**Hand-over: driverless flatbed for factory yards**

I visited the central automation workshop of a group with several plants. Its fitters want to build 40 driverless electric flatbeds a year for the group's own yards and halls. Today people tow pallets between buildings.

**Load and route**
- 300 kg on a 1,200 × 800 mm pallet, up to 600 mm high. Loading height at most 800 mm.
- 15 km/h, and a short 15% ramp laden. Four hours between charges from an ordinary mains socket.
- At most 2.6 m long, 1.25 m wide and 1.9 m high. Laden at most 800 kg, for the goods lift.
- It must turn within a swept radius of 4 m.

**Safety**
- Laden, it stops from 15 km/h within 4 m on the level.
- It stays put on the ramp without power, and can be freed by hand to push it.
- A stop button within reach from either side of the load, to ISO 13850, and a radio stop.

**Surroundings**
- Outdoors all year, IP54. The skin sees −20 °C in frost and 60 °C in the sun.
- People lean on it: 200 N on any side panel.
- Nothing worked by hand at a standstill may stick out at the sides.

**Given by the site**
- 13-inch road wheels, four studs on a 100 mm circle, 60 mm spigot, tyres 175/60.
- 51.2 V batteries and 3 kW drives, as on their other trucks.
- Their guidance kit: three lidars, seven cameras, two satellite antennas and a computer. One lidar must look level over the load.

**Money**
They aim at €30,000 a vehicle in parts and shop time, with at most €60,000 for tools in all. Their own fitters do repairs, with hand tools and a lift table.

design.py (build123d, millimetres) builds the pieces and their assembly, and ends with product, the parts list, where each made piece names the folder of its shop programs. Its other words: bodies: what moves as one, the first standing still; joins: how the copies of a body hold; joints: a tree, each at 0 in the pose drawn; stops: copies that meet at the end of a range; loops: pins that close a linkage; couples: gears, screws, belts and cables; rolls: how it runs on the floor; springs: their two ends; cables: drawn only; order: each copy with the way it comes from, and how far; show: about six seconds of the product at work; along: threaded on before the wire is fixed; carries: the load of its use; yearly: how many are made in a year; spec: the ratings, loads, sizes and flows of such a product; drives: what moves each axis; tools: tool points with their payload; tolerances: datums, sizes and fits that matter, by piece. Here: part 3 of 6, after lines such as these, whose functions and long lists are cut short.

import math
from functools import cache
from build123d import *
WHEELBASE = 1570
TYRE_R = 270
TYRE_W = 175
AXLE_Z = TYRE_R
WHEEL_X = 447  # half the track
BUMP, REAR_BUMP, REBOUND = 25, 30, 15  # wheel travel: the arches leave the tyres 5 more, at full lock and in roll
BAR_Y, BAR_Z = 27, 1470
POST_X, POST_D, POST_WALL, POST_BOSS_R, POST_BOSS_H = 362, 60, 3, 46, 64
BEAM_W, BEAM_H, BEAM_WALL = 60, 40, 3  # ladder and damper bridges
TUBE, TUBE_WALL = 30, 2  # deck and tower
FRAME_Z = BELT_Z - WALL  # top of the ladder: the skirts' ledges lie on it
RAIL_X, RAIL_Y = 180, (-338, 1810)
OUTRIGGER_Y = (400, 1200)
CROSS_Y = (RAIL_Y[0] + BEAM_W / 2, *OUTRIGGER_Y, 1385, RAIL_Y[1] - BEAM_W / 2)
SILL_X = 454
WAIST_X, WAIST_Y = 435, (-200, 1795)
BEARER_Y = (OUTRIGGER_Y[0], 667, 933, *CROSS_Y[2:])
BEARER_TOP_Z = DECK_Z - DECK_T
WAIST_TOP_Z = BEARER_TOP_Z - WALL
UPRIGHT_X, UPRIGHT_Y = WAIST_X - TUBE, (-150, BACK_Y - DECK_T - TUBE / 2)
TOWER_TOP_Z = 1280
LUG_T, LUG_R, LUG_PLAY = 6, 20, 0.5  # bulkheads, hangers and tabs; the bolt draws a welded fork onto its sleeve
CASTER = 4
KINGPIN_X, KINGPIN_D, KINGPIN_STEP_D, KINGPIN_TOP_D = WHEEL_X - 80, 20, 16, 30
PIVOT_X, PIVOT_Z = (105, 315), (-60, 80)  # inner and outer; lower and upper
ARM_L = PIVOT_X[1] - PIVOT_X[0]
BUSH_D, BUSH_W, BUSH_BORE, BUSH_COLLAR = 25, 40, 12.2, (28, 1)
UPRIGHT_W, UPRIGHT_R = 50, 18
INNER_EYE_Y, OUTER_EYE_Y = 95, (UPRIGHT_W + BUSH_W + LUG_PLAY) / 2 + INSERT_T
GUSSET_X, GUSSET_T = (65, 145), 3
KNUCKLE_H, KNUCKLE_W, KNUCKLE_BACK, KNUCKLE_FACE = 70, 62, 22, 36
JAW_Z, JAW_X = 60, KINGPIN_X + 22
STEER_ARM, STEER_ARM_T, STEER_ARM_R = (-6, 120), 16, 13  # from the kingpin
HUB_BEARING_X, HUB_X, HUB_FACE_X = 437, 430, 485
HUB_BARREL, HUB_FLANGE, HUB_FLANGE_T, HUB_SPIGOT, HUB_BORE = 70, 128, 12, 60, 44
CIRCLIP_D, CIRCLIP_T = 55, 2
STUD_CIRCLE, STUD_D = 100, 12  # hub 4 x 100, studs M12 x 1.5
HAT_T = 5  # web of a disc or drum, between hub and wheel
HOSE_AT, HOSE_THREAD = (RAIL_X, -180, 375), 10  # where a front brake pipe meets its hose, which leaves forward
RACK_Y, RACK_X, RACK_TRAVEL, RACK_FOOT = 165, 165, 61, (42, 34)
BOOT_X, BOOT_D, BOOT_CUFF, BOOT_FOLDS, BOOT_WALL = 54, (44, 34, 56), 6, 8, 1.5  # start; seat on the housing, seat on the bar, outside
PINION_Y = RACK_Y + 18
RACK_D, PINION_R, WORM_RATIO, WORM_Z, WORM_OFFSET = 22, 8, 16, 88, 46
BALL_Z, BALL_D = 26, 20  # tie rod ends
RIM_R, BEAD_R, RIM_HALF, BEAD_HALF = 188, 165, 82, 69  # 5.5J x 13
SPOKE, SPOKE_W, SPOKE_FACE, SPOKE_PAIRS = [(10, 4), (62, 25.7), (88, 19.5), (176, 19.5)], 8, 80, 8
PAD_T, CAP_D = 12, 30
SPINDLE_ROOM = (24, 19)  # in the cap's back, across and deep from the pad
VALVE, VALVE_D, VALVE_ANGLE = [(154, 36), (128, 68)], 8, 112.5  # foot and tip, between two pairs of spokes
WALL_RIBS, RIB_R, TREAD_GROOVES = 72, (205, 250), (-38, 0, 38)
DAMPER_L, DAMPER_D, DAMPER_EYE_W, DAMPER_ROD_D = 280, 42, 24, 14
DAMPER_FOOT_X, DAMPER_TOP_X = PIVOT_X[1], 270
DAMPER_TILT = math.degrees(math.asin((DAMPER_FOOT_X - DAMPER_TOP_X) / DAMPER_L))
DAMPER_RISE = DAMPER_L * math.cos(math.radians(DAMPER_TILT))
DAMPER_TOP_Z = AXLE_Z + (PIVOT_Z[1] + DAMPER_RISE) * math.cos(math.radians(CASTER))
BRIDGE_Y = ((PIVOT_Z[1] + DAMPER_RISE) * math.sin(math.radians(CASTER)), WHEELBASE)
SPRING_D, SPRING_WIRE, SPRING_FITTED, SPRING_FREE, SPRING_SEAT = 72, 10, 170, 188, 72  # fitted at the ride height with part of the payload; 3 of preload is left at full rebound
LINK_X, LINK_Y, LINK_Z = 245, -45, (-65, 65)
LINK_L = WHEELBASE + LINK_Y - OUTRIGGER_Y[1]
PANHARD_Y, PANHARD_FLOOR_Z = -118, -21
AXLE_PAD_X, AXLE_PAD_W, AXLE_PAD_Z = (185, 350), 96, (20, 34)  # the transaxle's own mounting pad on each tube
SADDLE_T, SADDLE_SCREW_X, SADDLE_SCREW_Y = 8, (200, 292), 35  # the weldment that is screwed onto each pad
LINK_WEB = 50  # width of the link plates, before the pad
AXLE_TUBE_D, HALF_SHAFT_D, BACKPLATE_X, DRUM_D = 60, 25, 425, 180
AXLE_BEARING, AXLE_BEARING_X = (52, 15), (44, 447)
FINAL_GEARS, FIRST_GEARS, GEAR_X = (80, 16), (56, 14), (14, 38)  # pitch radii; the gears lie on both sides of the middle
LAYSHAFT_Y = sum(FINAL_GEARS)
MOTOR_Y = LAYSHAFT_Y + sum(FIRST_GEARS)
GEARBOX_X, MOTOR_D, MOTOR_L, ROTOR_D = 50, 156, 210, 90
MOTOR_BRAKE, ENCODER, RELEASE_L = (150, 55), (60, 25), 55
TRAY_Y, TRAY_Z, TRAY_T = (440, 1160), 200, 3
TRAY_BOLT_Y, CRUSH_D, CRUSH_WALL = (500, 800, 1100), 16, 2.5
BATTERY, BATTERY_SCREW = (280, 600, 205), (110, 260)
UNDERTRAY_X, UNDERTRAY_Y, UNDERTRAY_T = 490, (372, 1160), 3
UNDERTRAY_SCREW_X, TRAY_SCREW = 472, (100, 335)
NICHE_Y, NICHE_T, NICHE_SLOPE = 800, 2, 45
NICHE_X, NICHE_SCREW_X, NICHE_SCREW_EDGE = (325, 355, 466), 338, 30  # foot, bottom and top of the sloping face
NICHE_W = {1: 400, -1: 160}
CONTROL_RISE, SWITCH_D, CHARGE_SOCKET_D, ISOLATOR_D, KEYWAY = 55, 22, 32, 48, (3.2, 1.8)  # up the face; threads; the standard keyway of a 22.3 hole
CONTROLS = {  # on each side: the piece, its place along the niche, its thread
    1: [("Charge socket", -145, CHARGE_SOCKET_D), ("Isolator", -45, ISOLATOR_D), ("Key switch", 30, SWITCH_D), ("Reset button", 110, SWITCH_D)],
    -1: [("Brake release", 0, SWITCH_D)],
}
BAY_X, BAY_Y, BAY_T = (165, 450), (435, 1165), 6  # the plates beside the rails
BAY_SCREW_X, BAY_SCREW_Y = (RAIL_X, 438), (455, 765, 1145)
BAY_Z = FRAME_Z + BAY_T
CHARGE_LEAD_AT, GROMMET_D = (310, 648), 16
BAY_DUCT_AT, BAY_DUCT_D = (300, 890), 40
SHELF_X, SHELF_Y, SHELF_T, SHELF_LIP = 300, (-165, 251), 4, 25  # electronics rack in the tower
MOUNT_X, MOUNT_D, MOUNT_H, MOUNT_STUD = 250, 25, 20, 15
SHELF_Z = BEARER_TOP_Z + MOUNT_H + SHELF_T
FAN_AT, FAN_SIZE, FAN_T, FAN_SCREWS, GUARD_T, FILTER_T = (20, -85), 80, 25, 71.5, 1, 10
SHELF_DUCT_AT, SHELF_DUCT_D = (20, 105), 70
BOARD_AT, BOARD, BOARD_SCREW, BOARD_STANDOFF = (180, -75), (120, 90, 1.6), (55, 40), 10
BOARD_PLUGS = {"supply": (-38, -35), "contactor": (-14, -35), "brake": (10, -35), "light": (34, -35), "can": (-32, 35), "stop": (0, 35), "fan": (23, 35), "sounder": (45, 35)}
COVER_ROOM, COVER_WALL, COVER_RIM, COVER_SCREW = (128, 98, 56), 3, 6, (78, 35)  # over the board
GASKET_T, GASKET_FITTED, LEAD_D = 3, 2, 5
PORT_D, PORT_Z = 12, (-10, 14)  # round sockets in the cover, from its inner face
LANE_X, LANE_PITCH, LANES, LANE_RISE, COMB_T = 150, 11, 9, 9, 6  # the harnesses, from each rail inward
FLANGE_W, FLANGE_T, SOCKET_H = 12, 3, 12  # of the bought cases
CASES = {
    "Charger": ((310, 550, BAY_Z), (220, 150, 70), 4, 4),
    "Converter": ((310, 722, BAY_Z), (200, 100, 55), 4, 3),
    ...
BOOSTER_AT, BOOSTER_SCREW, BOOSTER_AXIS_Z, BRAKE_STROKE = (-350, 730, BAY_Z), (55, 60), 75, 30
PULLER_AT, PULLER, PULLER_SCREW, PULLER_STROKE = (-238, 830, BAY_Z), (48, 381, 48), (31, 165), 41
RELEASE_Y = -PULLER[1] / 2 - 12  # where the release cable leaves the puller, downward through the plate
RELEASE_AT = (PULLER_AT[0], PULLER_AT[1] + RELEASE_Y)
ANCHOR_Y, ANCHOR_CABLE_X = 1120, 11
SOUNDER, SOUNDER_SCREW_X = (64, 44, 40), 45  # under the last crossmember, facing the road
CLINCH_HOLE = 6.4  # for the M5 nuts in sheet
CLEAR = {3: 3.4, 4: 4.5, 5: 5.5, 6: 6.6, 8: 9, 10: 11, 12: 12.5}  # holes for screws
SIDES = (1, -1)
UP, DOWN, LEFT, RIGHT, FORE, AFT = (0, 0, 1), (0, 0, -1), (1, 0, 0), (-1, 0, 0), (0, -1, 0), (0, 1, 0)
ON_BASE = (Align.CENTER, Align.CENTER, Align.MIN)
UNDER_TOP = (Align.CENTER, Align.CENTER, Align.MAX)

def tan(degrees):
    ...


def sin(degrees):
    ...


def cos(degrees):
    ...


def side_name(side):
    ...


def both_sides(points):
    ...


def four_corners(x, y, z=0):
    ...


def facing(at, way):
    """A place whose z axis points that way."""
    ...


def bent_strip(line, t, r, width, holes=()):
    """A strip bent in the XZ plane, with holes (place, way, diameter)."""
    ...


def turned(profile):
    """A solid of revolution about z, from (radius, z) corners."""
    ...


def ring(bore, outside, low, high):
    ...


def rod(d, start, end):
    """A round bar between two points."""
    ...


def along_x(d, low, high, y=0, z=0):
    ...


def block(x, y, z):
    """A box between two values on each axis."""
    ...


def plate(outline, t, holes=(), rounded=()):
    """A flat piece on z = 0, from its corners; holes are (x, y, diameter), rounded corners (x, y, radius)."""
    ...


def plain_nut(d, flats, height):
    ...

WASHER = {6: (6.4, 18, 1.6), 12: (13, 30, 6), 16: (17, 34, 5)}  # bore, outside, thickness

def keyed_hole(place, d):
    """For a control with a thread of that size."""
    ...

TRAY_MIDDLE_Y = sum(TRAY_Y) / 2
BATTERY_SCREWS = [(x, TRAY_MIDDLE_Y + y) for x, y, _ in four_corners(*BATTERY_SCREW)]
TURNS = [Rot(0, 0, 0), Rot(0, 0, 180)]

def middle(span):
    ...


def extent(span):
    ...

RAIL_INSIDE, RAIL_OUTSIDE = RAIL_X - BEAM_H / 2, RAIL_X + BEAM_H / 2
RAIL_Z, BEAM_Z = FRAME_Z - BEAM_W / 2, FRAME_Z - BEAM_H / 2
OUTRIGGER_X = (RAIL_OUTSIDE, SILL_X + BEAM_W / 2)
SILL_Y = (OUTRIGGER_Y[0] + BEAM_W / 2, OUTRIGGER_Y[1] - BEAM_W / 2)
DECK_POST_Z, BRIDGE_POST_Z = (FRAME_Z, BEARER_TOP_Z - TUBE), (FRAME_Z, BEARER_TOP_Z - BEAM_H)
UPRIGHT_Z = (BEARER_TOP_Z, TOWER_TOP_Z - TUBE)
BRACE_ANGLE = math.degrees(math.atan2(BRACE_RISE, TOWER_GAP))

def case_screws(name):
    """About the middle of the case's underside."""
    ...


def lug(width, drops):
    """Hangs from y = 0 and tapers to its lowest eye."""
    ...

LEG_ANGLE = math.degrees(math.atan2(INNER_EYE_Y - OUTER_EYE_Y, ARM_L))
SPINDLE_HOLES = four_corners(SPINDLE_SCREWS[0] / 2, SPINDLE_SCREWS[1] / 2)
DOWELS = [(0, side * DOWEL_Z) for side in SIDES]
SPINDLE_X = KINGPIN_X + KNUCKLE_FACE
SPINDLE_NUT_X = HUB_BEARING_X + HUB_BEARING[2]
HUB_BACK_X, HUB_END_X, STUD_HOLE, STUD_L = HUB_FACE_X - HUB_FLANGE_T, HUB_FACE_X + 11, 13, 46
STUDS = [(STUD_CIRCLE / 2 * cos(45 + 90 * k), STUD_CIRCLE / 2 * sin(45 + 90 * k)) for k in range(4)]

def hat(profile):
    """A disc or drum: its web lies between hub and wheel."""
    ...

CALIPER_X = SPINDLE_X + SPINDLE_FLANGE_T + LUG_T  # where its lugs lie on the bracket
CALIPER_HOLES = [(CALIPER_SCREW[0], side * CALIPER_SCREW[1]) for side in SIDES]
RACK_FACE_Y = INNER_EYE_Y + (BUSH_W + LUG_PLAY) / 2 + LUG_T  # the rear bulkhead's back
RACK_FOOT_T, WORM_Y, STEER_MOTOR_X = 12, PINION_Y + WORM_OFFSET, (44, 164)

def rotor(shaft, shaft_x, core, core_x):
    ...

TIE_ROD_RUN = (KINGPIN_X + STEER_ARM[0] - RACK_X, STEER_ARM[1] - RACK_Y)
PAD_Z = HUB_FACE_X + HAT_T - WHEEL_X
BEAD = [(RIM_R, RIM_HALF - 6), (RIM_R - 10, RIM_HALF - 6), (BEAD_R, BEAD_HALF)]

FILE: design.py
@cache
def make_wheel():
    """Eight pairs of spokes that fork from the hub, and the valve."""
    lip = [(BEAD_R - 5, BEAD_HALF + 4), (RIM_R - 12, RIM_HALF), (RIM_R, RIM_HALF)]
    well = [(BEAD_R, 42), (BEAD_R - 14, 28), (BEAD_R - 14, -8), (BEAD_R, -22)]
    barrel_inside = [(r - 5, z + math.copysign(2, z)) for r, z in well[::-1]]
    with BuildSketch() as spokes:
        with BuildLine():
            offset(Polyline(*SPOKE, mode=Mode.PRIVATE), SPOKE_W / 2, kind=Kind.INTERSECTION)
        make_face()
        mirror(about=Plane.XZ)
    pair = spokes.sketch
    with BuildSketch(Plane.XY.offset(SPOKE_FACE)) as face:
        with PolarLocations(0, SPOKE_PAIRS):
            add(pair)
    dish = turned([(0, PAD_Z + PAD_T), (STUD_CIRCLE / 2 + 16, PAD_Z + PAD_T), (BEAD_R - 4, SPOKE_FACE - 16), (BEAD_R - 4, BEAD_HALF + 2), (RIM_R - 10, SPOKE_FACE), (0, SPOKE_FACE)])
    with BuildPart() as wheel:
        extrude(face.sketch, amount=PAD_Z - SPOKE_FACE, dir=UP)
        add(dish, mode=Mode.INTERSECT)
        add(turned(lip + BEAD + well + [(r, -z) for r, z in (lip + BEAD)[::-1]] + barrel_inside))
        with BuildSketch(Plane.XY.offset(PAD_Z)):
            Circle(HUB_SPIGOT / 2 + 10)
            with PolarLocations(0, 2, 45, 180):
                SlotCenterToCenter(STUD_CIRCLE, 28)
        extrude(amount=PAD_T)
        add(turned([(0, PAD_Z), (CAP_D / 2, PAD_Z), (CAP_D / 2, SPOKE_FACE + 1), (CAP_D / 2 - 5, SPOKE_FACE + 4), (0, SPOKE_FACE + 4)]))
        add(turned([(0, PAD_Z), (HUB_SPIGOT / 2 + 0.05, PAD_Z), (HUB_SPIGOT / 2 + 0.05, PAD_Z + 7), (15, PAD_Z + 10), (0, PAD_Z + 10)]), mode=Mode.SUBTRACT)
        with Locations((0, 0, PAD_Z)):
            Cylinder(SPINDLE_ROOM[0] / 2, SPINDLE_ROOM[1], align=ON_BASE, mode=Mode.SUBTRACT)
        foot, tip = (Vector(r * cos(VALVE_ANGLE), r * sin(VALVE_ANGLE), z) for r, z in VALVE)
        add(rod(VALVE_D, foot, tip))
        add(rod(VALVE_D + 5, foot, foot + (tip - foot) / 3))
        with Locations(*[(x, y, PAD_Z) for x, y in STUDS]):
            Hole(STUD_HOLE / 2, PAD_T + 1)
    return wheel.part


@cache
def make_tyre():
    half, shoulder, wall = TYRE_W / 2, TYRE_R - 14, 8
    with BuildPart() as tyre:
        with BuildSketch(Plane.XZ):
            with BuildLine():
                Polyline((BEAD_R, BEAD_HALF - 14), *BEAD[::-1], (RIB_R[0] - 6, half), (RIB_R[1], half))
                crown = RadiusArc((RIB_R[1], half), (TYRE_R, half - 28), 34)
                Polyline(crown @ 1, (TYRE_R, 0), (shoulder, 0), (shoulder, half - 28), (shoulder - 10, half - wall), (RIB_R[0], half - wall), (BEAD_R, BEAD_HALF - 14))
            make_face()
            mirror(about=Plane.XZ)
            with Locations(*[(TYRE_R, z) for z in TREAD_GROOVES]):
                Rectangle(12, 8, mode=Mode.SUBTRACT)
        revolve(axis=Axis.Z)
        with Locations((0, 0, half)), PolarLocations(middle(RIB_R), WALL_RIBS):
            Box(extent(RIB_R) - 2, 5, 3, mode=Mode.SUBTRACT)
    return tyre.part


WHEEL_NUT_H = 18


@cache
def make_wheel_nut():
    with BuildPart() as nut:
        with BuildSketch():
            RegularPolygon(8.5, 6, major_radius=False)
        extrude(amount=WHEEL_NUT_H)
        Cylinder(10.5, 3, align=ON_BASE)
        Hole(STUD_D / 2)
    return nut.part


# ================================================================ Transaxle, about its middle

FORK_OUT = (BUSH_W + LUG_PLAY) / 2 + LUG_T  # from a fork's middle to its outer faces
DAMPER_FORK_OUT = (DAMPER_EYE_W + LUG_PLAY) / 2 + LUG_T
DAMPER_FOOT_Z = DAMPER_TOP_Z - DAMPER_RISE - AXLE_Z
PANHARD_END_X = RAIL_X - LINK_L
MOTOR_X = (GEARBOX_X, GEARBOX_X + MOTOR_L)
MOTOR_END_X = MOTOR_X[1] + MOTOR_BRAKE[1] + ENCODER[1]
DIFFERENTIAL_D, GEAR_SHAFT_D = 76, 20
DRUM_PORTS = [(BACKPLATE_X - 12, 0, 62), (BACKPLATE_X - 12, -30, -55)]  # wheel cylinder, parking cable


def gear_case(wall, half):
    with BuildPart() as case:
        with BuildSketch(Plane.YZ):
            Circle(FINAL_GEARS[0] + wall)
            with Locations((LAYSHAFT_Y, 0)):
                Circle(FIRST_GEARS[0] + wall)
            with Locations((MOTOR_Y, 0)):
                Circle(FIRST_GEARS[1] + 20 + wall)
            Polygon(*[(y, side * (r + wall - 2)) for side, rows in ((-1, 1), (1, -1)) for y, r in ((20, FINAL_GEARS[0] - 3), (MOTOR_Y + 8, FIRST_GEARS[1] + 19))[::rows]], align=None)
        extrude(amount=half, both=True)
    return case.part


# Each side's brackets are welded to a saddle in a jig and coated with it; the saddle is then screwed to the transaxle, which sees neither arc nor oven.
# Its four M10 screws, at 48 N m, grip with 5 kN each; the worst of them carries 2.7 kN when the tyres slide sideways, laden
SADDLE_TOP_Z, PAD_EDGE = AXLE_PAD_Z[1] + SADDLE_T, AXLE_PAD_W / 2
SADDLE_SCREWS = [(x, way * SADDLE_SCREW_Y) for x in SADDLE_SCREW_X for way in SIDES]
PANHARD_FORK_L, PANHARD_FORK_HALF = PANHARD_END_X + LINK_X - FORK_OUT, FORK_OUT + 6  # from the rod's eye to the nearer link plate, and to the box's edges


@cache
def make_axle_saddle():
    corners = [(AXLE_PAD_X[0], -PAD_EDGE), (AXLE_PAD_X[1], -PAD_EDGE), (AXLE_PAD_X[1], PAD_EDGE), (AXLE_PAD_X[0], PAD_EDGE)]
    return plate(corners, SADDLE_T, [(x, y, CLEAR[10]) for x, y in SADDLE_SCREWS], [(*corner, 8) for corner in corners])


@cache
def make_panhard_saddle():
    """The right saddle: its tongue roofs the Panhard rod's fork, and takes the rod's pull to the pad in its own plane."""
    root, tip, front = PANHARD_END_X - PANHARD_FORK_L, PANHARD_END_X + LUG_R + 6, PANHARD_Y - PANHARD_FORK_HALF
    corners = [(root, -PAD_EDGE), (root, front), (tip, front), (tip, PANHARD_Y + PANHARD_FORK_HALF), (-AXLE_PAD_X[0], PAD_EDGE), (-AXLE_PAD_X[1], PAD_EDGE), (-AXLE_PAD_X[1], -PAD_EDGE)]
    return plate(corners, SADDLE_T, [(-x, y, CLEAR[10]) for x, y in SADDLE_SCREWS], [(*corner, 8) for corner in corners[2:]])


@cache
def make_axle_link_plate():
    """Welded to the top and the front edge of a saddle; its web butts against the pad, which sets the axle square. x runs along the vehicle here."""
    high, front, toe = LINK_Z[1] + LUG_R, -PAD_EDGE - LINK_WEB, PAD_EDGE - 8
    eyes = [(LINK_Y + LUG_R, high), (LINK_Y - LUG_R, high), (LINK_Y - LUG_R, -high), (LINK_Y + LUG_R, -high)]
    web = [(front, SADDLE_TOP_Z), (front, PANHARD_FLOOR_Z - 2 * LUG_T)]
    back = [(LINK_Y + LUG_R, LINK_Z[0] + LUG_R), (-PAD_EDGE, -10), (-PAD_EDGE, SADDLE_TOP_Z), (toe, SADDLE_TOP_Z), (toe, SADDLE_TOP_Z + LUG_T)]
    return plate(eyes[:2] + web + eyes[2:] + back, LUG_T, [(LINK_Y, z, CLEAR[12]) for z in LINK_Z], [(*corner, LUG_R - 2) for corner in eyes + back[:2]])


@cache
def make_axle_damper_tab():
    return lug(AXLE_TUBE_D, [DAMPER_FOOT_Z - SADDLE_TOP_Z])


@cache
def make_panhard_gusset():
    """Closes the fork from below, and ties it to the link plate. The rod's eye lies on the origin."""
    half = PANHARD_FORK_HALF
    corners = [(-PANHARD_FORK_L, -half), (0, -half), (0, half), (-PANHARD_FORK_L, -PAD_EDGE - PANHARD_Y)]
    return plate(corners, LUG_T, rounded=[(*corners[2], LUG_R)])


@cache
def make_panhard_cheek():
    corners = [(LUG_R, PANHARD_FLOOR_Z), (LUG_R, AXLE_PAD_Z[1]), (-PANHARD_FORK_L, AXLE_PAD_Z[1]), (-PANHARD_FORK_L, PANHARD_FLOOR_Z)]
    return plate(corners, LUG_T, [(0, 0, CLEAR[12])], [(*corners[0], LUG_R - 2)])


@cache
def make_axle_housing():
    """Gear case, tubes with their tapped mounting pads, and back plates with their shoes."""
    end = AXLE_BEARING_X[1] + AXLE_BEARING[1]
    with BuildPart() as housing:
        add(gear_case(9, GEARBOX_X))
        add(along_x(AXLE_TUBE_D, -end, end))
        for side in SIDES:
            add(along_x(AXLE_TUBE_D + 16, 0, side * (GEARBOX_X + 22)))
            add(block([side * x for x in AXLE_PAD_X], (-PAD_EDGE, PAD_EDGE), AXLE_PAD_Z))
            with Locations(*[(side * x, y, AXLE_PAD_Z[1]) for x, y in SADDLE_SCREWS]):
                Hole(5, extent(AXLE_PAD_Z))
            add(along_x(DRUM_D + 20, side * BACKPLATE_X, side * (BACKPLATE_X + 4)))
            add(facing((0, 0, 0), (side, 0, 0)) * ring(DRUM_D - 20, DRUM_D - 1, BACKPLATE_X + 4, end + 4))
            for x, y, z in DRUM_PORTS:
                add(along_x(16, side * x, side * BACKPLATE_X, y, z))
        add(rod(10, (0, 20, 0), (0, 20, FINAL_GEARS[0] + 18)))  # breather
        rooms = [gear_case(3, GEARBOX_X - 6), along_x(AXLE_TUBE_D - 12, -end, end), along_x(GEAR_SHAFT_D + 0.1, 2 - GEARBOX_X, GEARBOX_X - 2, LAYSHAFT_Y),
                 along_x(GEAR_SHAFT_D + 0.1, 0, GEARBOX_X, MOTOR_Y)]
        for room in rooms + [along_x(AXLE_BEARING[0], side * x, side * (x + AXLE_BEARING[1])) for side in SIDES for x in AXLE_BEARING_X]:
            add(room, mode=Mode.SUBTRACT)
    return housing.part


@cache
def make_axle_bearing():
    return ring(HALF_SHAFT_D + 0.04, AXLE_BEARING[0], 0, AXLE_BEARING[1])


@cache
def make_half_shaft():
    """Its flange is the standard 4 x 100 with a 60 mm spigot."""
    shaft, spigot, collar_x = HALF_SHAFT_D / 2, HUB_SPIGOT / 2 - 0.05, AXLE_BEARING_X[1] + AXLE_BEARING[1] + 0.1
    with BuildPart() as half:
        add(turned([(0, 6), (shaft, 6), (shaft, AXLE_BEARING_X[1] - 10), (shaft + 4, AXLE_BEARING_X[1] - 10), (shaft + 4, AXLE_BEARING_X[1] - 0.1), (shaft, AXLE_BEARING_X[1] - 0.1),
                    (shaft, collar_x), (shaft + 4, collar_x), (shaft + 4, HUB_BACK_X), (HUB_FLANGE / 2, HUB_BACK_X), (HUB_FLANGE / 2, HUB_FACE_X), (spigot, HUB_FACE_X),
                    (spigot, HUB_END_X - 1), (spigot - 1, HUB_END_X), (0, HUB_END_X)]))
        for x, y in STUDS:
            add(rod(STUD_D, (x, y, HUB_FACE_X), (x, y, HUB_BACK_X + STUD_L)))
    return half.part


@cache
def make_brake_drum():
    inner = DRUM_D / 2
    return hat([(inner, HUB_FACE_X), (inner, BACKPLATE_X + 6), (inner + 9, BACKPLATE_X + 6), (inner + 7, HUB_FACE_X), (inner + 2, HUB_FACE_X + HAT_T)])


@cache
def make_differential():
    with BuildPart() as case:
        add(along_x(DIFFERENTIAL_D, -GEAR_X[1], GEAR_X[1]))
        add(along_x(34, 0.1 - AXLE_BEARING_X[0], AXLE_BEARING_X[0] - 0.1))
        add(along_x(2 * FINAL_GEARS[0] - 0.4, -GEAR_X[1], -GEAR_X[0]))
        add(along_x(HALF_SHAFT_D + 0.06, -GEARBOX_X, GEARBOX_X), mode=Mode.SUBTRACT)
    return case.part


@cache
def make_layshaft():
    with BuildPart() as shaft:
        add(along_x(GEAR_SHAFT_D, 2.1 - GEARBOX_X, GEARBOX_X - 2.1))
        add(along_x(2 * FINAL_GEARS[1], -GEAR_X[1], -GEAR_X[0]))
        add(along_x(2 * FIRST_GEARS[0] - 0.4, *GEAR_X))
    return shaft.part


ROTOR_X = (MOTOR_X[0] + 45, MOTOR_X[1] - 45)


@cache
def make_traction_rotor():
    with BuildPart() as piece:
        add(rotor(GEAR_SHAFT_D, (GEAR_X[0], MOTOR_END_X - 6.1), ROTOR_D, ROTOR_X))
        add(along_x(2 * FIRST_GEARS[1], *GEAR_X))
    return piece.part


MOTOR_LEAD = (MOTOR_X[0] + 20, -62, 72)  # the phase leads' gland, from the motor's axis


@cache
def make_traction_stator():
    with BuildPart() as stator:
        add(along_x(MOTOR_D - 12, *MOTOR_X))
        with BuildSketch(Plane.YZ.offset(MOTOR_X[0] + 14)):
            with PolarLocations(MOTOR_D / 2 - 4, 24):
                Rectangle(8, 4)
        extrude(amount=MOTOR_L - 28)
        add(block((MOTOR_LEAD[0] - 18, MOTOR_LEAD[0] + 30), (MOTOR_LEAD[1], 10), (40, MOTOR_LEAD[2] + 16)))
        add(along_x(ROTOR_D + 1.2, ROTOR_X[0] - 20, ROTOR_X[1] + 20), mode=Mode.SUBTRACT)
        add(along_x(GEAR_SHAFT_D + 0.1, *MOTOR_X), mode=Mode.SUBTRACT)
    return stator.part


def end_unit(d, start, length, bore_end):
    """A case on the motor's back, with its socket toward the front."""
    with BuildPart() as case:
        add(along_x(d, start, start + length))
        add(rod(12, (start + length / 2, 0, 0), (start + length / 2, -d / 2 - 10, 0)))
        add(along_x(GEAR_SHAFT_D + 0.1, start, bore_end), mode=Mode.SUBTRACT)
    return case.part


@cache
def make_motor_brake():
    """32 N m give 2370 N at the tyres, and hold it laden on 35 %. It closes once the vehicle stands, and stops it only if all 12 V are lost.
    For pushing, its lever is latched open from under the tail, and the handle in the right niche frees the drums."""
    (d, length), unit = MOTOR_BRAKE, end_unit(MOTOR_BRAKE[0], MOTOR_X[1], MOTOR_BRAKE[1], MOTOR_END_X)
    x = MOTOR_X[1] + length / 2
    with BuildPart() as brake:
        add(unit)
        add(rod(10, (x, d / 2 - 5, 0), (x, d / 2 + RELEASE_L, 0)))
        add(rod(20, (x, d / 2 + RELEASE_L - 25, 0), (x, d / 2 + RELEASE_L, 0)))
    return brake.part


@cache
def make_motor_encoder():
    return end_unit(ENCODER[0], MOTOR_END_X - ENCODER[1], ENCODER[1], MOTOR_END_X - 6)


# ================================================================ Battery, electrics and brake actuators

TRAY_TOP_Z, BATTERY_Z = FRAME_Z - 8, TRAY_Z + TRAY_T
BATTERY_SOCKETS = [(x, TRAY_MIDDLE_Y + 20, BATTERY_Z + BATTERY[2] + SOCKET_H) for x in (70, 30, -10, -42)]  # plus, minus, CAN in and on


@cache
def make_battery_tray():
    wall = RAIL_INSIDE - TRAY_T / 2
    floor = [((x, y - TRAY_MIDDLE_Y, TRAY_Z + TRAY_T / 2), UP, CLEAR[8]) for x, y in BATTERY_SCREWS] + [((x, y, TRAY_Z + TRAY_T / 2), UP, CLINCH_HOLE) for x, y, _ in four_corners(*TRAY_SCREW)]
    sides = [((side * wall, y - TRAY_MIDDLE_Y, z), LEFT, d) for side in SIDES for y in TRAY_BOLT_Y for z, d in ((RAIL_Z, CLEAR[10]), (BATTERY_Z + 100, 110))]
    line = [(-wall, TRAY_TOP_Z), (-wall, TRAY_Z + TRAY_T / 2), (wall, TRAY_Z + TRAY_T / 2), (wall, TRAY_TOP_Z)]
    return bent_strip(line, TRAY_T, TRAY_T, extent(TRAY_Y), floor + sides)


@cache
def make_battery():
    with BuildPart() as battery:
        Box(*BATTERY, align=ON_BASE)
        fillet(battery.edges().filter_by(Axis.Z), 12)
        with Locations(*[(x, y - TRAY_MIDDLE_Y, BATTERY[2]) for x, y, _ in BATTERY_SOCKETS]):
            Cylinder(13, SOCKET_H, align=ON_BASE)
        with Locations(*four_corners(*BATTERY_SCREW)):
            Hole(4, 16)
    return battery.part


def socket_places(name):
    """The tops of a case's sockets, about the middle of its underside."""
    _, (length, _, height), _, count = CASES[name]
    return [(length * ((k + 0.5) / count - 0.5), 0, height + SOCKET_H) for k in range(count)]


@cache
def case(name):
    """A bought unit: its case, its flanges and its keyed sockets."""
    _, (length, width, height), _, count = CASES[name]
    with BuildPart() as unit:
        Box(length, width, height, align=ON_BASE)
        fillet(unit.edges().filter_by(Axis.Z), 4)
        Box(length - 10, width + 2 * FLANGE_W, FLANGE_T, align=ON_BASE)
        with Locations(*socket_places(name)):
            Box(min(length / count - 6, 22), 16, SOCKET_H, align=UNDER_TOP)
        if name in ("Charger", "Converter", "Inverter", "Computer"):
            with Locations(*[(0, side * (width / 4 + 8), height) for side in SIDES]), GridLocations(length / 12, 0, 11, 1):
                Box(length / 24, width / 2 - 14, 16, mode=Mode.SUBTRACT)  # cooling fins
        with Locations(*case_screws(name)):
            Hole(CLEAR[4] / 2, 2 * FLANGE_T)
    return unit.part


def on_plate(z, side=None):
    """The screws of the cases that stand at that height."""
    return [(at[0] + x, at[1] + y) for name, (at, *_) in CASES.items() if at[2] == z and side in (None, math.copysign(1, at[0])) for x, y, _ in case_screws(name)]


def about(at, half):
    return [(at[0] + x, at[1] + y) for x, y, _ in four_corners(*half)]


ANCHOR_T, ANCHOR_W, ANCHOR_FOOT = 6, 68, 26
ANCHOR_SCREWS = [(PULLER_AT[0] + side * 23, ANCHOR_Y + ANCHOR_FOOT) for side in SIDES]
BAY_SCREWS = [(x, y) for x in BAY_SCREW_X for y in BAY_SCREW_Y]


def bay_plate(side, holes):
    corners = [(side * x, y) for x, y in ((BAY_X[0], BAY_Y[0]), (BAY_X[1], BAY_Y[0]), (BAY_X[1], BAY_Y[1]), (BAY_X[0], BAY_Y[1]))][::side]
    holes = holes + [(side * x, y, CLEAR[5]) for x, y in BAY_SCREWS] + [(x, y, 4) for x, y in on_plate(BAY_Z, side)]
    return plate(corners, BAY_T, holes, [(*corner, 8) for corner in corners])


@cache
def make_power_plate():
    return bay_plate(1, [(*CHARGE_LEAD_AT, GROMMET_D), (*BAY_DUCT_AT, BAY_DUCT_D)])


@cache
def grommet(hole, bore, panel):
    """As it sits in its hole, round its cable."""
    groove, lip = hole / 2, hole / 16
    return turned([(bore / 2, -2), (groove + lip, -2), (groove + lip, 0), (groove, 0), (groove, panel), (groove + 2.5, panel), (groove + 2.5, panel + 2), (bore / 2, panel + 2)])


@cache
def make_earth_stud():
    return turned([(0, 0), (3.75, 0), (3.75, 1), (3, 1), (3, 12), (0, 12)])


@cache
def make_earth_lug():
    with BuildPart() as terminal:
        with BuildSketch():
            Circle(6)
            Rectangle(6, 14, align=(Align.CENTER, Align.MIN))
            Circle(3.2, mode=Mode.SUBTRACT)
        extrude(amount=1)
        add(rod(6, (0, 12, 3), (0, 22, 3)))
    return terminal.part


@cache
def make_harness_comb():
    """Keeps the lanes apart and off the crossmember; the cable tie round both is left off"""
    length, height, slot = LANES * LANE_PITCH + 4, LANE_RISE + 7, 9.2
    with BuildPart() as comb:
        with BuildSketch(Plane.XZ):
            Rectangle(length, height, align=(Align.CENTER, Align.MIN))
            with Locations((0, height)), GridLocations(LANE_PITCH, 0, LANES, 1):
                SlotCenterToCenter(2 * (height - LANE_RISE), slot, rotation=90, mode=Mode.SUBTRACT)
        extrude(amount=COMB_T / 2, both=True)
    return comb.part


@cache
def make_brake_plate():
    return bay_plate(-1, [(*RELEASE_AT, GROMMET_D)] + [(x, y, 6) for x, y in about(BOOSTER_AT, BOOSTER_SCREW) + ANCHOR_SCREWS] + [(x, y, 5) for x, y in about(PULLER_AT, PULLER_SCREW)])


FAN_HOLES = about(FAN_AT, (FAN_SCREWS / 2, FAN_SCREWS / 2))
FAN_INTAKE = [(FAN_AT[0] + r * cos(360 * k / count), FAN_AT[1] + r * sin(360 * k / count)) for r, count in ((15, 6), (31, 12)) for k in range(count)]
MOUNTS = both_sides([(MOUNT_X, y) for y in UPRIGHT_Y])


@cache
def make_shelf():
    """Its top lies on z = 0, and its middle on y = 0."""
    edge = SHELF_X - SHELF_T / 2
    rows = [(MOUNTS, CLEAR[6]), (on_plate(SHELF_Z) + FAN_HOLES + about(BOARD_AT, COVER_SCREW), 4), (about(BOARD_AT, BOARD_SCREW), 3), (FAN_INTAKE + [FAN_AT], 11), ([SHELF_DUCT_AT], SHELF_DUCT_D)]
    holes = [((x, y - middle(SHELF_Y), -SHELF_T / 2), UP, d) for places, d in rows for x, y in places]
    return bent_strip([(-edge, SHELF_LIP), (-edge, -SHELF_T / 2), (edge, -SHELF_T / 2), (edge, SHELF_LIP)], SHELF_T, 4, extent(SHELF_Y), holes)


@cache
def make_rubber_mount():
    with BuildPart() as mount:
        Cylinder(MOUNT_D / 2, MOUNT_H, align=ON_BASE)
        add(rod(6, (0, 0, -MOUNT_STUD), (0, 0, MOUNT_H + MOUNT_STUD)))
    return mount.part


FAN_HUB, FAN_BORE = 35, 76.4


@cache
def make_fan_frame():
    with BuildPart() as frame:
        with BuildSketch(Plane.XY, Plane.XY.offset(FAN_T - 4)):
            RectangleRounded(FAN_SIZE, FAN_SIZE, 3.5)
        extrude(amount=4)
        Cylinder(FAN_SIZE / 2 - 0.2, FAN_T, align=ON_BASE)
        Hole(FAN_BORE / 2)
        Cylinder(FAN_HUB / 2, 3, align=ON_BASE)
        with PolarLocations(0, 2, angular_range=180):
            Box(FAN_BORE + 1, 4, 3, align=ON_BASE)
        with GridLocations(FAN_SCREWS, FAN_SCREWS, 2, 2):
            Hole(2.15)
    return frame.part


@cache
def make_fan_rotor():
    with BuildPart() as fan:
        add(rod(FAN_HUB, (0, 0, 3.1), (0, 0, FAN_T - 0.5)))
        with Locations((0, 0, FAN_T / 2 + 1.5)), PolarLocations(25.5, 7):
            Box(20, 22, 1.2, rotation=(40, 0, 0))
    return fan.part

@cache
def make_fan_guard():
    with BuildPart() as guard:
        with BuildSketch():
            RectangleRounded(FAN_SIZE, FAN_SIZE, 3.5)
            for r in (37, 29, 21):
                Circle(r, mode=Mode.SUBTRACT)
                Circle(r - 6)
            with PolarLocations(0, 2, angular_range=180):
                Rectangle(FAN_SIZE, 3)
            with GridLocations(FAN_SCREWS, FAN_SCREWS, 2, 2):
                Circle(CLEAR[4] / 2, mode=Mode.SUBTRACT)
        extrude(amount=GUARD_T)
    return guard.part


@cache
def make_fan_filter():
    """Its mat slides out sideways; only the grid that bears it is drawn"""
    with BuildPart() as cassette:
        with BuildSketch():
            RectangleRounded(FAN_SIZE, FAN_SIZE, 3.5)
            Circle(FAN_BORE / 2, mode=Mode.SUBTRACT)
            with GridLocations(FAN_SCREWS, FAN_SCREWS, 2, 2):
                Circle(CLEAR[4] / 2, mode=Mode.SUBTRACT)
        extrude(amount=FILTER_T)
        with Locations((0, 0, FILTER_T - 3)), GridLocations(10, 0, 7, 1):
            Box(1.5, FAN_SIZE - 1, 1.5)
    return cassette.part


def cover_plan(grown):
    return RectangleRounded(COVER_ROOM[0] + 2 * grown, COVER_ROOM[1] + 2 * grown, 4 + grown, mode=Mode.PRIVATE)


@cache
def make_board_cover():
    """Its feet stand on the shelf when its rim has squeezed the gasket by a third."""
    room, wall, rim = (Pos(0, 0, GASKET_FITTED) * cover_plan(grown) for grown in (0, COVER_WALL, COVER_RIM))
    with BuildPart() as cover:
        extrude(wall, amount=COVER_ROOM[2] + COVER_WALL - GASKET_FITTED)
        fillet(cover.edges().group_by(Axis.Z)[-1], COVER_WALL)
        extrude(rim, amount=COVER_WALL)
        with BuildSketch(Plane.XY.offset(GASKET_FITTED)):
            with GridLocations(0, 2 * COVER_SCREW[1], 1, 2):
                SlotCenterToCenter(2 * COVER_SCREW[0], 12)
        extrude(amount=COVER_WALL)
        extrude(room, amount=COVER_ROOM[2] - GASKET_FITTED, mode=Mode.SUBTRACT)
        with Locations(*four_corners(*COVER_SCREW)):
            Cylinder(6, GASKET_FITTED, align=ON_BASE)
            Hole(CLEAR[4] / 2, 2 * COVER_WALL)
        with Locations(*[(x, y, COVER_ROOM[2]) for x, y in BOARD_PLUGS.values()]):
            Hole(PORT_D / 2 + 0.2, 2 * COVER_WALL)
    return cover.part


@cache
def make_board_socket():
    """Fitted from inside the cover. Its tail is plugged onto the board before the cover goes down, and the harness plugs in from outside; the coded insert is left off"""
    r, (low, high) = PORT_D / 2, PORT_Z
    return turned([(0, low), (r, low), (r, -4), (r + 2.5, -4), (r + 2.5, 0), (r, 0), (r, high), (0, high)])


@cache
def make_cover_gasket():
    """At its free thickness."""
    outline = cover_plan(COVER_RIM) - cover_plan(0)
    with BuildPart() as gasket:
        extrude(outline, amount=GASKET_T)
    return gasket.part


@cache
def make_controller_board():
    corners = [(i * BOARD[0] / 2, j * BOARD[1] / 2) for i, j in ((1, 1), (-1, 1), (-1, -1), (1, -1))]
    return plate(corners, BOARD[2], [(x, y, 3.2) for x, y, _ in four_corners(*BOARD_SCREW)])


NICHE_FOOT_Z, NICHE_TOP_Z = TRAY_Z + NICHE_T / 2, FRAME_Z - BEAM_H


def control_place(y):
    """On the outer face of a niche, with z pointing into the vehicle."""
    return Pos(NICHE_X[1], y, NICHE_FOOT_Z) * Rot(0, -NICHE_SLOPE, 0) * Pos(CONTROL_RISE, 0, -NICHE_T / 2)


def niche_panel(side):
    """Welded under a sill; its foot carries the undertray."""
    foot, low, high = NICHE_X
    line = [(foot, NICHE_FOOT_Z), (low, NICHE_FOOT_Z), (high, NICHE_FOOT_Z + (high - low) * tan(NICHE_SLOPE)), (high, NICHE_TOP_Z)]
    nuts = [((NICHE_SCREW_X, way * (NICHE_W[side] / 2 - NICHE_SCREW_EDGE), NICHE_FOOT_Z), UP, CLINCH_HOLE) for way in SIDES]
    sheet, holes = bent_strip(line, NICHE_T, NICHE_T, NICHE_W[side], nuts), [keyed_hole(control_place(y), d) for _, y, d in CONTROLS[side]]
    with BuildPart() as panel:
        add(sheet)
        for hole in holes:
            extrude(hole, amount=2 * NICHE_T, both=True, mode=Mode.SUBTRACT)
    return panel.part


@cache
def make_control_panel():
    return niche_panel(1)


@cache
def make_release_panel():
    return niche_panel(-1)


@cache
def make_niche_cheek():
    """Closes one end of a niche."""
    corners = [(NICHE_X[0], TRAY_Z), (UNDERTRAY_X, TRAY_Z), (UNDERTRAY_X, NICHE_TOP_Z), (NICHE_X[2] - 12, NICHE_TOP_Z), (NICHE_X[0], TRAY_Z + 12)]
    return plate(corners, NICHE_T, rounded=[(*corners[1], 8)])


CONTROL_THREAD, CONTROL_DEPTH, CONTROL_NUT_T = 16, 42, 6
ISOLATOR_SOCKETS = [(-8, -10), (-8, 10), (12, 0)]  # in, out, auxiliary contact


def control(d, front, *more):
    """A sealed unit for one keyed hole: what the hand meets lies under z = 0, and its socket at the far end."""
    with BuildPart() as unit:
        add(turned([*front, (d / 2, 0), (d / 2, CONTROL_THREAD), (d / 2 - 2, CONTROL_THREAD), (d / 2 - 2, CONTROL_DEPTH), (0, CONTROL_DEPTH)]))
        Box(d / 2 + KEYWAY[1] - 0.3, KEYWAY[0] - 0.2, NICHE_T - 0.2, align=(Align.MIN, Align.CENTER, Align.MIN))
        for solid in more:
            add(solid)
    return unit.part


@cache
def make_charge_socket():
    """With its cap on."""
    return control(CHARGE_SOCKET_D, [(0, -12), (20, -12), (23, -3), (23, 0)])


@cache
def make_isolator():
    """Its handle takes a padlock when it is off."""
    handle = block((-28, 28), (-7, 7), (-30, -8)) - rod(8, (18, -7, -20), (18, 7, -20))
    return control(ISOLATOR_D, [(0, -8), (31, -8), (34, -4), (34, 0)], handle, *[rod(14, (x, y, CONTROL_DEPTH), (x, y, CONTROL_DEPTH + SOCKET_H)) for x, y in ISOLATOR_SOCKETS])


@cache
def make_key_switch():
    return control(SWITCH_D, [(0, -10), (13, -10), (15, -3), (15, 0)], block((-11, 11), (-1.5, 1.5), (-34, -10)))


@cache
def make_reset_button():
    return control(SWITCH_D, [(0, -12), (11, -12), (11, -10), (15, -10), (15, 0)])


@cache
def make_stop_button():
    return control(SWITCH_D, [(0, -36), (14, -36), (20, -31), (20, -24), (11, -20), (11, -8), (15, -8), (15, 0)])


@cache
def make_brake_release():
    """A pull of 30 on its handle declutches the puller, and the shoes' springs free the drums; it is drawn at rest, as one piece"""
    return control(SWITCH_D, [(0, -36), (5, -36), (5, -8), (15, -8), (15, 0)], rod(14, (0, -36, -36), (0, 36, -36)))


SOUNDER_SOCKET = (20, -SOUNDER[1] / 2 - SOCKET_H, -SOUNDER[2] / 2)


@cache
def make_sounder():
    """It hangs under z = 0, with its mouth downward."""
    with BuildPart() as sounder:
        Box(*SOUNDER, align=UNDER_TOP)
        fillet(sounder.edges().filter_by(Axis.Z), 6)
        with BuildSketch():
            SlotCenterToCenter(2 * SOUNDER_SCREW_X, 16)
        extrude(amount=-FLANGE_T)
        add(rod(PORT_D, SOUNDER_SOCKET, Vector(SOUNDER_SOCKET) + (0, SOCKET_H, 0)))
        with Locations((0, 0, -SOUNDER[2])):
            Cone(SOUNDER[1] / 2 - 4, 6, 14, align=ON_BASE, mode=Mode.SUBTRACT)
        with GridLocations(2 * SOUNDER_SCREW_X, 0, 2, 1):
            Hole(CLEAR[4] / 2)
    return sounder.part


@cache
def control_nut(d):
    return plain_nut(d, d + 8, CONTROL_NUT_T)


BOOSTER_Y, CYLINDER_Y, CYLINDER_BORE, PUSH_ROD_Y = (-45, 45), (45, 215), 26, (-30, 95)
BOOSTER_SOCKET, BOOSTER_SOCKET_PITCH = (87, -20, BOOSTER_AXIS_Z + 65), 14  # stop, CAN in and on, supply
BRAKE_PORTS = [(26, y, BOOSTER_AXIS_Z) for y in (140, 195)]  # front circuit, rear circuit
REDUCER_L, PORT_THREAD_L = 40, 8  # the valve in the rear circuit's port, M10 x 1


def on_booster_axis(d, low, high):
    return rod(d, (0, low, BOOSTER_AXIS_Z), (0, high, BOOSTER_AXIS_Z))


@cache
def make_booster_housing():
    """Foot, gear case and driver; its motor lies across the top."""
    with BuildPart() as housing:
        Box(2 * BOOSTER_SCREW[0] + 20, 2 * BOOSTER_SCREW[1] + 24, 6, align=ON_BASE)
        add(block((-40, 40), BOOSTER_Y, (0, BOOSTER_AXIS_Z)))
        add(on_booster_axis(130, *BOOSTER_Y))
        add(on_booster_axis(50, BOOSTER_Y[0] - 60, 0))
        add(along_x(70, -70, BOOSTER_SOCKET[0] - SOCKET_H, *BOOSTER_SOCKET[1:]))
        with Locations(BOOSTER_SOCKET), GridLocations(0, BOOSTER_SOCKET_PITCH, 1, 4):
            Box(SOCKET_H + 4, 11, 11, align=(Align.MAX, Align.CENTER, Align.CENTER))
        add(on_booster_axis(CYLINDER_BORE + 0.1, PUSH_ROD_Y[0], BOOSTER_Y[1]), mode=Mode.SUBTRACT)
        with Locations(*four_corners(*BOOSTER_SCREW)):
            Hole(CLEAR[6] / 2, 7)
    return housing.part


@cache
def make_master_cylinder():
    """Tandem, with its reservoir and its pressure sensor."""
    with BuildPart() as cylinder:
        add(on_booster_axis(44, *CYLINDER_Y))
        add(on_booster_axis(80, CYLINDER_Y[0], CYLINDER_Y[0] + 10))
        add(block((-28, 28), (CYLINDER_Y[0] + 25, CYLINDER_Y[1] - 50), (BOOSTER_AXIS_Z + 18, BOOSTER_AXIS_Z + 78)))
        add(rod(36, (0, 110, BOOSTER_AXIS_Z + 78), (0, 110, BOOSTER_AXIS_Z + 92)))
        add(on_booster_axis(20, CYLINDER_Y[1], CYLINDER_Y[1] + 35))
        for x, y, z in BRAKE_PORTS:
            add(along_x(16, 0, x, y, z))
        add(on_booster_axis(CYLINDER_BORE + 0.1, CYLINDER_Y[0], PUSH_ROD_Y[1] + BRAKE_STROKE), mode=Mode.SUBTRACT)
        with Locations(facing(BRAKE_PORTS[1], LEFT)):
            Hole(HOSE_THREAD / 2, PORT_THREAD_L + 3)
    return cylinder.part


@cache
def make_pressure_valve():
    """Halves the drums' pressure. At the booster's full 38 bar the discs brake with 1970 N and the drums with 610 N,
    so that the front wheels lock first at any load and on any road; laden, the vehicle stops in 3.4 m from 15 km/h."""
    with BuildPart() as valve:
        with BuildSketch():
            RegularPolygon(9.5, 6, major_radius=False)
        extrude(amount=REDUCER_L)
        Cylinder(HOSE_THREAD / 2, PORT_THREAD_L, align=UNDER_TOP)
        Hole(1.6)
    return valve.part


@cache
def make_push_rod():
    with BuildPart() as push:
        add(on_booster_axis(CYLINDER_BORE, *PUSH_ROD_Y))
    return push.part


PULLER_AXIS_Z, PULLER_ROD_D, PULLER_PISTON_Y, RELEASE_CUP_Z = PULLER[2] / 2, 16, (60, 90), 6
EQUALISER_Y = PULLER[1] / 2 + PULLER_STROKE + 4
PULLER_SOCKETS = [(0, 30 + 18 * k - PULLER[1] / 2, PULLER[2] + SOCKET_H) for k in range(4)]  # supply, CAN in and on, stop


def on_puller_axis(d, low, high):
    return rod(d, (0, low, PULLER_AXIS_Z), (0, high, PULLER_AXIS_Z))


@cache
def make_puller_housing():
    with BuildPart() as housing:
        Box(*PULLER, align=ON_BASE)
        fillet(housing.edges().filter_by(Axis.Y).group_by(Axis.Z)[-1], 14)
        with GridLocations(0, 2 * PULLER_SCREW[1], 1, 2):
            Box(2 * PULLER_SCREW[0] + 14, 20, FLANGE_T, align=ON_BASE)
        with Locations(*PULLER_SOCKETS):
            Box(16, 14, SOCKET_H, align=UNDER_TOP)
        add(block((-10, 10), (RELEASE_Y - 8, -PULLER[1] / 2), (PULLER_AXIS_Z - 10, PULLER_AXIS_Z + 14)))  # the release's bell crank
        add(rod(10, (0, RELEASE_Y, RELEASE_CUP_Z), (0, RELEASE_Y, PULLER_AXIS_Z)))
        add(on_puller_axis(30.1, PULLER_PISTON_Y[0] - PULLER_STROKE, PULLER_PISTON_Y[1]), mode=Mode.SUBTRACT)
        add(on_puller_axis(PULLER_ROD_D + 0.1, PULLER_PISTON_Y[1], PULLER[1]), mode=Mode.SUBTRACT)
        with Locations(*four_corners(*PULLER_SCREW)):
            Hole(CLEAR[5] / 2, 2 * FLANGE_T)
    return housing.part


@cache
def make_puller_rod():
    """Its yoke takes both cables, which the adjusters set to pull alike."""
    with BuildPart() as puller:
        add(on_puller_axis(30, *PULLER_PISTON_Y))
        add(on_puller_axis(PULLER_ROD_D, PULLER_PISTON_Y[1], EQUALISER_Y))
        add(block((-ANCHOR_CABLE_X - 8, ANCHOR_CABLE_X + 8), (EQUALISER_Y, EQUALISER_Y + 14), (PULLER_AXIS_Z - 9, PULLER_AXIS_Z + 9)))
    return puller.part


@cache
def make_cable_anchor():
    """Holds the adjusters of the parking cables; x runs along the vehicle here."""
    holes = [((0, side * ANCHOR_CABLE_X, PULLER_AXIS_Z), LEFT, CLEAR[8]) for side in SIDES] + [((y - ANCHOR_Y, PULLER_AT[0] - x, 0), UP, CLEAR[6]) for x, y in ANCHOR_SCREWS]
    return bent_strip([(0, PULLER_AXIS_Z + 14), (0, ANCHOR_T / 2), (ANCHOR_FOOT + 10, ANCHOR_T / 2)], ANCHOR_T, ANCHOR_T, ANCHOR_W, holes)


ADJUSTER_Z = (-14, 14, 26)  # its thread and its cup, from the middle of the anchor


@cache
def make_cable_adjuster():
    """The wire runs through it, and the sleeve ends in its cup."""
    low, neck, high = ADJUSTER_Z
    return turned([(1.75, low), (4, low), (4, neck), (5.5, neck), (5.5, high), (3.6, high), (3.6, neck + 2), (1.75, neck + 2)])


# ================================================================ Where each copy stands

COPIES = {}  # name of a copy: the body that it moves with, and its place


def every(*names, on=None):
    """The copies of these pieces, or those of them in the bodies whose names begin so."""
    return [copy for name in names for copy, (body, _) in COPIES.items() if copy.rsplit("-", 1)[0] == name and body.startswith(on or "")]


def places(name):
    return [COPIES[copy][1] for copy in every(name)]


def put(name, at, body="frame"):
    for place in at if isinstance(at, list) else [at]:
        COPIES[f"{name}-{len(every(name)) + 1}"] = body, place


def lift(z):
    return Pos(0, 0, z)


ALONG, STANDING, FLIPPED = Rot(0, 0, 90), Rot(0, -90, 0), Rot(180, 0, 0)
Z_AFT, Z_FORE, Z_LEFT = Rot(-90, 0, 0), Rot(90, 0, 0), Location(Plane.YZ)


def bolt_through(name, axis, half, body="frame"):
    """An M12 bolt with its head at +half on the axis' z, and its lock nut at -half."""
    put(name, axis * lift(half), body)
    put("Pivot nut", axis * FLIPPED * lift(half), body)


def into_tube(name, d, at, grip):
    """Screws whose heads lie this far over a tube's wall, each with its rivet nut."""
    put(name, at)
    put(f"Rivet nut M{d}", [place * lift(-grip) for place in at])


def bushed_eye(axis, link, holder):
    put("Link eye", axis, link)
    put("Bush shell", axis, link)
    put("Bush sleeve", axis, holder)


CORNER_SPRINGS = {"front": ("Coil spring", "Bump stop", BUMP), "rear": ("Rear spring", "Rear bump stop", REAR_BUMP)}


def coil_over(side, end, foot, top, holder):
    name, (spring, buffer, _) = f"{side} {end} damper", CORNER_SPRINGS[end]
    for piece in ("Damper body", "Spring nut", "Spring lock ring"):
        put(piece, foot, name)
    put(spring, foot * lift(SPRING_SEAT), name)
    for piece in ("Damper rod", buffer):
        put(piece, foot, f"{name} rod")
    put("Damper ball", foot * Z_AFT, holder)
    put("Damper ball", top * Z_AFT)
    bolt_through("Damper bolt", top * Z_AFT, DAMPER_FORK_OUT)
    put("Damper tab", [Pos(top.position.X, top.position.Y + y, BRIDGE_POST_Z[1]) * Z_FORE for y in (DAMPER_FORK_OUT, LUG_T - DAMPER_FORK_OUT)])


def road_wheel(axis, body):
    for piece in ("Wheel", "Tyre"):
        put(piece, axis * lift(WHEEL_X), body)
    put("Wheel nut", [axis * Pos(x, y, WHEEL_X + PAD_Z + PAD_T) for x, y in STUDS], body)


# ---- Frame
put("Rail", [Pos(side * RAIL_X, middle(RAIL_Y), RAIL_Z) * ALONG for side in SIDES])
put("Crossmember", [Pos(0, y, BEAM_Z) * turn for y, turn in zip(CROSS_Y[1:-1], (FLIPPED, FLIPPED, Pos()))])
put("End crossmember", [Pos(0, y, BEAM_Z) * turn for y, turn in zip((CROSS_Y[0], CROSS_Y[-1]), TURNS)])
put("Outrigger", [Pos(side * middle(OUTRIGGER_X), y, BEAM_Z) * flip * Rot(0, 90 - 90 * side, 0) for y, flip in zip(OUTRIGGER_Y, (Pos(), FLIPPED)) for side in SIDES])
put("Left sill", Pos(SILL_X, middle(SILL_Y), BEAM_Z) * ALONG)
put("Right sill", Pos(-SILL_X, middle(SILL_Y), BEAM_Z) * ALONG)
put("Deck post", [Pos(x, y, middle(DECK_POST_Z)) * STANDING for x, y in both_sides([(UPRIGHT_X, y) for y in OUTRIGGER_Y] + [(RAIL_X, CROSS_Y[-1])])])
put("Bridge post", [Pos(side * RAIL_X, y, middle(BRIDGE_POST_Z)) * STANDING for y in BRIDGE_Y for side in SIDES])
put("Bearer", [Pos(0, y, BEARER_TOP_Z - TUBE / 2) for y in BEARER_Y] + [Pos(0, y, TOWER_TOP_Z - TUBE / 2) for y in UPRIGHT_Y])
put("Rack bearer", [Pos(0, y, BEARER_TOP_Z - TUBE / 2) for y in UPRIGHT_Y])
put("Damper bridge", [Pos(0, y, BEARER_TOP_Z - BEAM_H / 2) for y in BRIDGE_Y])
put("Waist rail", [Pos(side * WAIST_X, middle(WAIST_Y), WAIST_TOP_Z - TUBE / 2) * ALONG for side in SIDES])
put("Tower post", [Pos(side * UPRIGHT_X, y, middle(UPRIGHT_Z)) * STANDING for y in UPRIGHT_Y for side in SIDES])
put("Tower brace", [Pos(side * UPRIGHT_X, middle(UPRIGHT_Y), middle(UPRIGHT_Z)) * Z_LEFT * Rot(0, 0, BRACE_ANGLE) for side in SIDES])
put("Roof rail", [Pos(x, middle(UPRIGHT_Y), TOWER_TOP_Z - TUBE / 2) * ALONG for x, in both_sides([(UPRIGHT_X,), (2 * POST_X - UPRIGHT_X,)])])
put("Post flange", [Pos(side * POST_X, BAR_Y, TOWER_TOP_Z) for side in SIDES])

# ---- Front axle
FRONT = lift(AXLE_Z) * Rot(-CASTER, 0, 0)
put("Bulkhead", [FRONT * Pos(0, y + k, 0) * Z_FORE for y in (-INNER_EYE_Y, INNER_EYE_Y) for k in (LUG_T - FORK_OUT, FORK_OUT)][:3])
put("Rack bulkhead", FRONT * Pos(0, RACK_FACE_Y, 0) * Z_FORE)
put("Hose tab", [Pos(at) * Z_FORE * lift(-GUSSET_T) for at in both_sides([HOSE_AT])])
put("Hose union", [at * lift(GUSSET_T) for at in places("Hose tab")])
put("Union nut", [at * FLIPPED for at in places("Hose tab")])
put("Rack housing", FRONT)
put("Rack screw", [FRONT * Pos(x, RACK_FACE_Y + RACK_FOOT_T, z) * Z_AFT for x, z, _ in four_corners(*RACK_FOOT)])
put("Rack nut", [FRONT * Pos(x, RACK_FACE_Y - LUG_T, z) * Z_FORE for x, z, _ in four_corners(*RACK_FOOT)])
put("Rack bar", FRONT, "rack")
put("Rack boot", [FRONT * Pos(0, RACK_Y, 0) * turn * Z_LEFT * lift(BOOT_X) for turn in TURNS])
put("Steering pinion", FRONT * Pos(0, PINION_Y, 0), "pinion")
put("Steering angle sensor", FRONT * Pos(0, PINION_Y, WORM_Z + 16))
STEER_MOTOR = FRONT * Pos(0, WORM_Y, WORM_Z)
put("Steering stator", STEER_MOTOR)
put("Steering rotor", STEER_MOTOR, "steering rotor")
for side, turn in zip(SIDES, TURNS):
    name, corner, stub = side_name(side), FRONT * turn, FRONT * Rot(0, 90 - 90 * side, 0)
    upright, knuckle, wheel, axis = f"{name} upright", f"{name} knuckle", f"{name} front wheel", stub * Z_LEFT
    for level, z in zip(("lower", "upper"), PIVOT_Z):
        arm, root = f"{name} {level} wishbone", corner * Pos(PIVOT_X[0], 0, z)
        put("Wishbone leg", [root * flip * Pos(0, INNER_EYE_Y, 0) * Rot(0, 0, -LEG_ANGLE) for flip in (Pos(), FLIPPED)], arm)
        put("Wishbone gusset", root * lift(-GUSSET_T / 2), arm)
        for way, outward in ((1, Z_AFT), (-1, Z_FORE)):
            bushed_eye(root * Pos(0, way * INNER_EYE_Y, 0) * outward, arm, "frame")
            bushed_eye(root * Pos(ARM_L, way * OUTER_EYE_Y, 0) * outward, arm, upright)
            bolt_through("Wishbone bolt", root * Pos(0, way * INNER_EYE_Y, 0) * outward, FORK_OUT)
        bolt_through("Upright bolt", root * Pos(ARM_L, 0, 0) * Z_AFT, OUTER_EYE_Y + BUSH_W / 2, upright)
    put("Upright", corner, upright)
    put("Pivot insert", [corner * Pos(PIVOT_X[1], 0, z) * outward * lift(UPRIGHT_W / 2) for z in PIVOT_Z for outward in (Z_AFT, Z_FORE)], upright)
    put("Kingpin", corner * Pos(KINGPIN_X, 0, 0), upright)
    put("Kingpin washer", corner * Pos(KINGPIN_X, 0, -JAW_Z) * FLIPPED, upright)
    put("Kingpin nut", corner * Pos(KINGPIN_X, 0, -JAW_Z - WASHER[12][2]) * FLIPPED, upright)
    put("Knuckle", stub * Pos(KINGPIN_X, 0, 0), knuckle)
    put("Kingpin bush", [stub * Pos(KINGPIN_X, 0, 0) * flip * lift(KNUCKLE_H / 2) for flip in (Pos(), FLIPPED)], knuckle)
    put("Kingpin seal", corner * Pos(KINGPIN_X, 0, 0), knuckle)
    put("Spindle", axis, knuckle)
    put("Caliper bracket", axis * lift(CALIPER_X - LUG_T), knuckle)
    put("Spindle screw, thread lock", [axis * Pos(y, z, CALIPER_X) for y, z, _ in SPINDLE_HOLES], knuckle)
    put("Caliper dowel", [axis * Pos(y, z, SPINDLE_X) for y, z in DOWELS], knuckle)
    put("Caliper", stub, knuckle)
    put("Caliper screw, thread lock", [axis * Pos(y, z, CALIPER_X - LUG_T) * FLIPPED for y, z in CALIPER_HOLES], knuckle)
    put("Hub bearing inner ring", axis * lift(HUB_BEARING_X), knuckle)
    put("Spindle washer", axis * lift(SPINDLE_NUT_X), knuckle)
    put("Spindle nut", axis * lift(SPINDLE_NUT_X + WASHER[16][2]), knuckle)
    put("Hub bearing outer ring", axis * lift(HUB_BEARING_X), wheel)
    put("Hub circlip", axis * lift(HUB_BEARING_X - CIRCLIP_T), wheel)
    put("Hub", axis, wheel)
    put("Wheel stud", [axis * Pos(x, y, HUB_BACK_X) for x, y in STUDS], wheel)
    put("Brake disc", axis, wheel)
    road_wheel(axis, wheel)
    ends = [FRONT * Pos(side * (RACK_X + k * TIE_ROD_RUN[0]), RACK_Y + k * TIE_ROD_RUN[1], BALL_Z) for k in (0, 1)]
    put("Tie rod", ends[0] * Rot(0, 0, math.degrees(math.atan2(TIE_ROD_RUN[1], side * TIE_ROD_RUN[0]))), f"{name} tie rod")
    for end, body in zip(ends, ("rack", knuckle)):
        put("Ball stud", end, body)
        put("Ball stud nut", end * lift(-BALL_Z - STEER_ARM_T / 2) * FLIPPED, body)
    coil_over(name, "front", corner * Pos(DAMPER_FOOT_X, 0, PIVOT_Z[1]) * Rot(0, -DAMPER_TILT, 0), Pos(side * DAMPER_TOP_X, BRIDGE_Y[0], DAMPER_TOP_Z), upright)

# ---- Rear axle
REAR = Pos(0, WHEELBASE, AXLE_Z)
MOTOR = REAR * Pos(0, MOTOR_Y, 0)
put("Axle housing", REAR, "rear axle")
for piece in ("Axle saddle", "Panhard saddle"):
    put(piece, REAR * lift(AXLE_PAD_Z[1]), "rear axle")
put("Saddle screw, thread lock", [REAR * Pos(x, y, SADDLE_TOP_Z) for x, y in both_sides(SADDLE_SCREWS)], "rear axle")
put("Axle link plate", [REAR * Z_LEFT * lift(side * LINK_X + x) for side in SIDES for x in (-FORK_OUT, FORK_OUT - LUG_T)], "rear axle")
put("Axle damper tab", [REAR * Pos(side * DAMPER_FOOT_X, y, SADDLE_TOP_Z) * Z_AFT for side in SIDES for y in (-DAMPER_FORK_OUT, DAMPER_FORK_OUT - LUG_T)], "rear axle")
put("Panhard gusset", REAR * Pos(PANHARD_END_X, PANHARD_Y, PANHARD_FLOOR_Z - LUG_T), "rear axle")
put("Panhard cheek", [REAR * Pos(PANHARD_END_X, PANHARD_Y + y, 0) * Z_FORE for y in (LUG_T - FORK_OUT, FORK_OUT)], "rear axle")
put("Differential", REAR, "differential")
put("Layshaft", REAR * Pos(0, LAYSHAFT_Y, 0), "layshaft")
put("Traction rotor", MOTOR, "traction rotor")
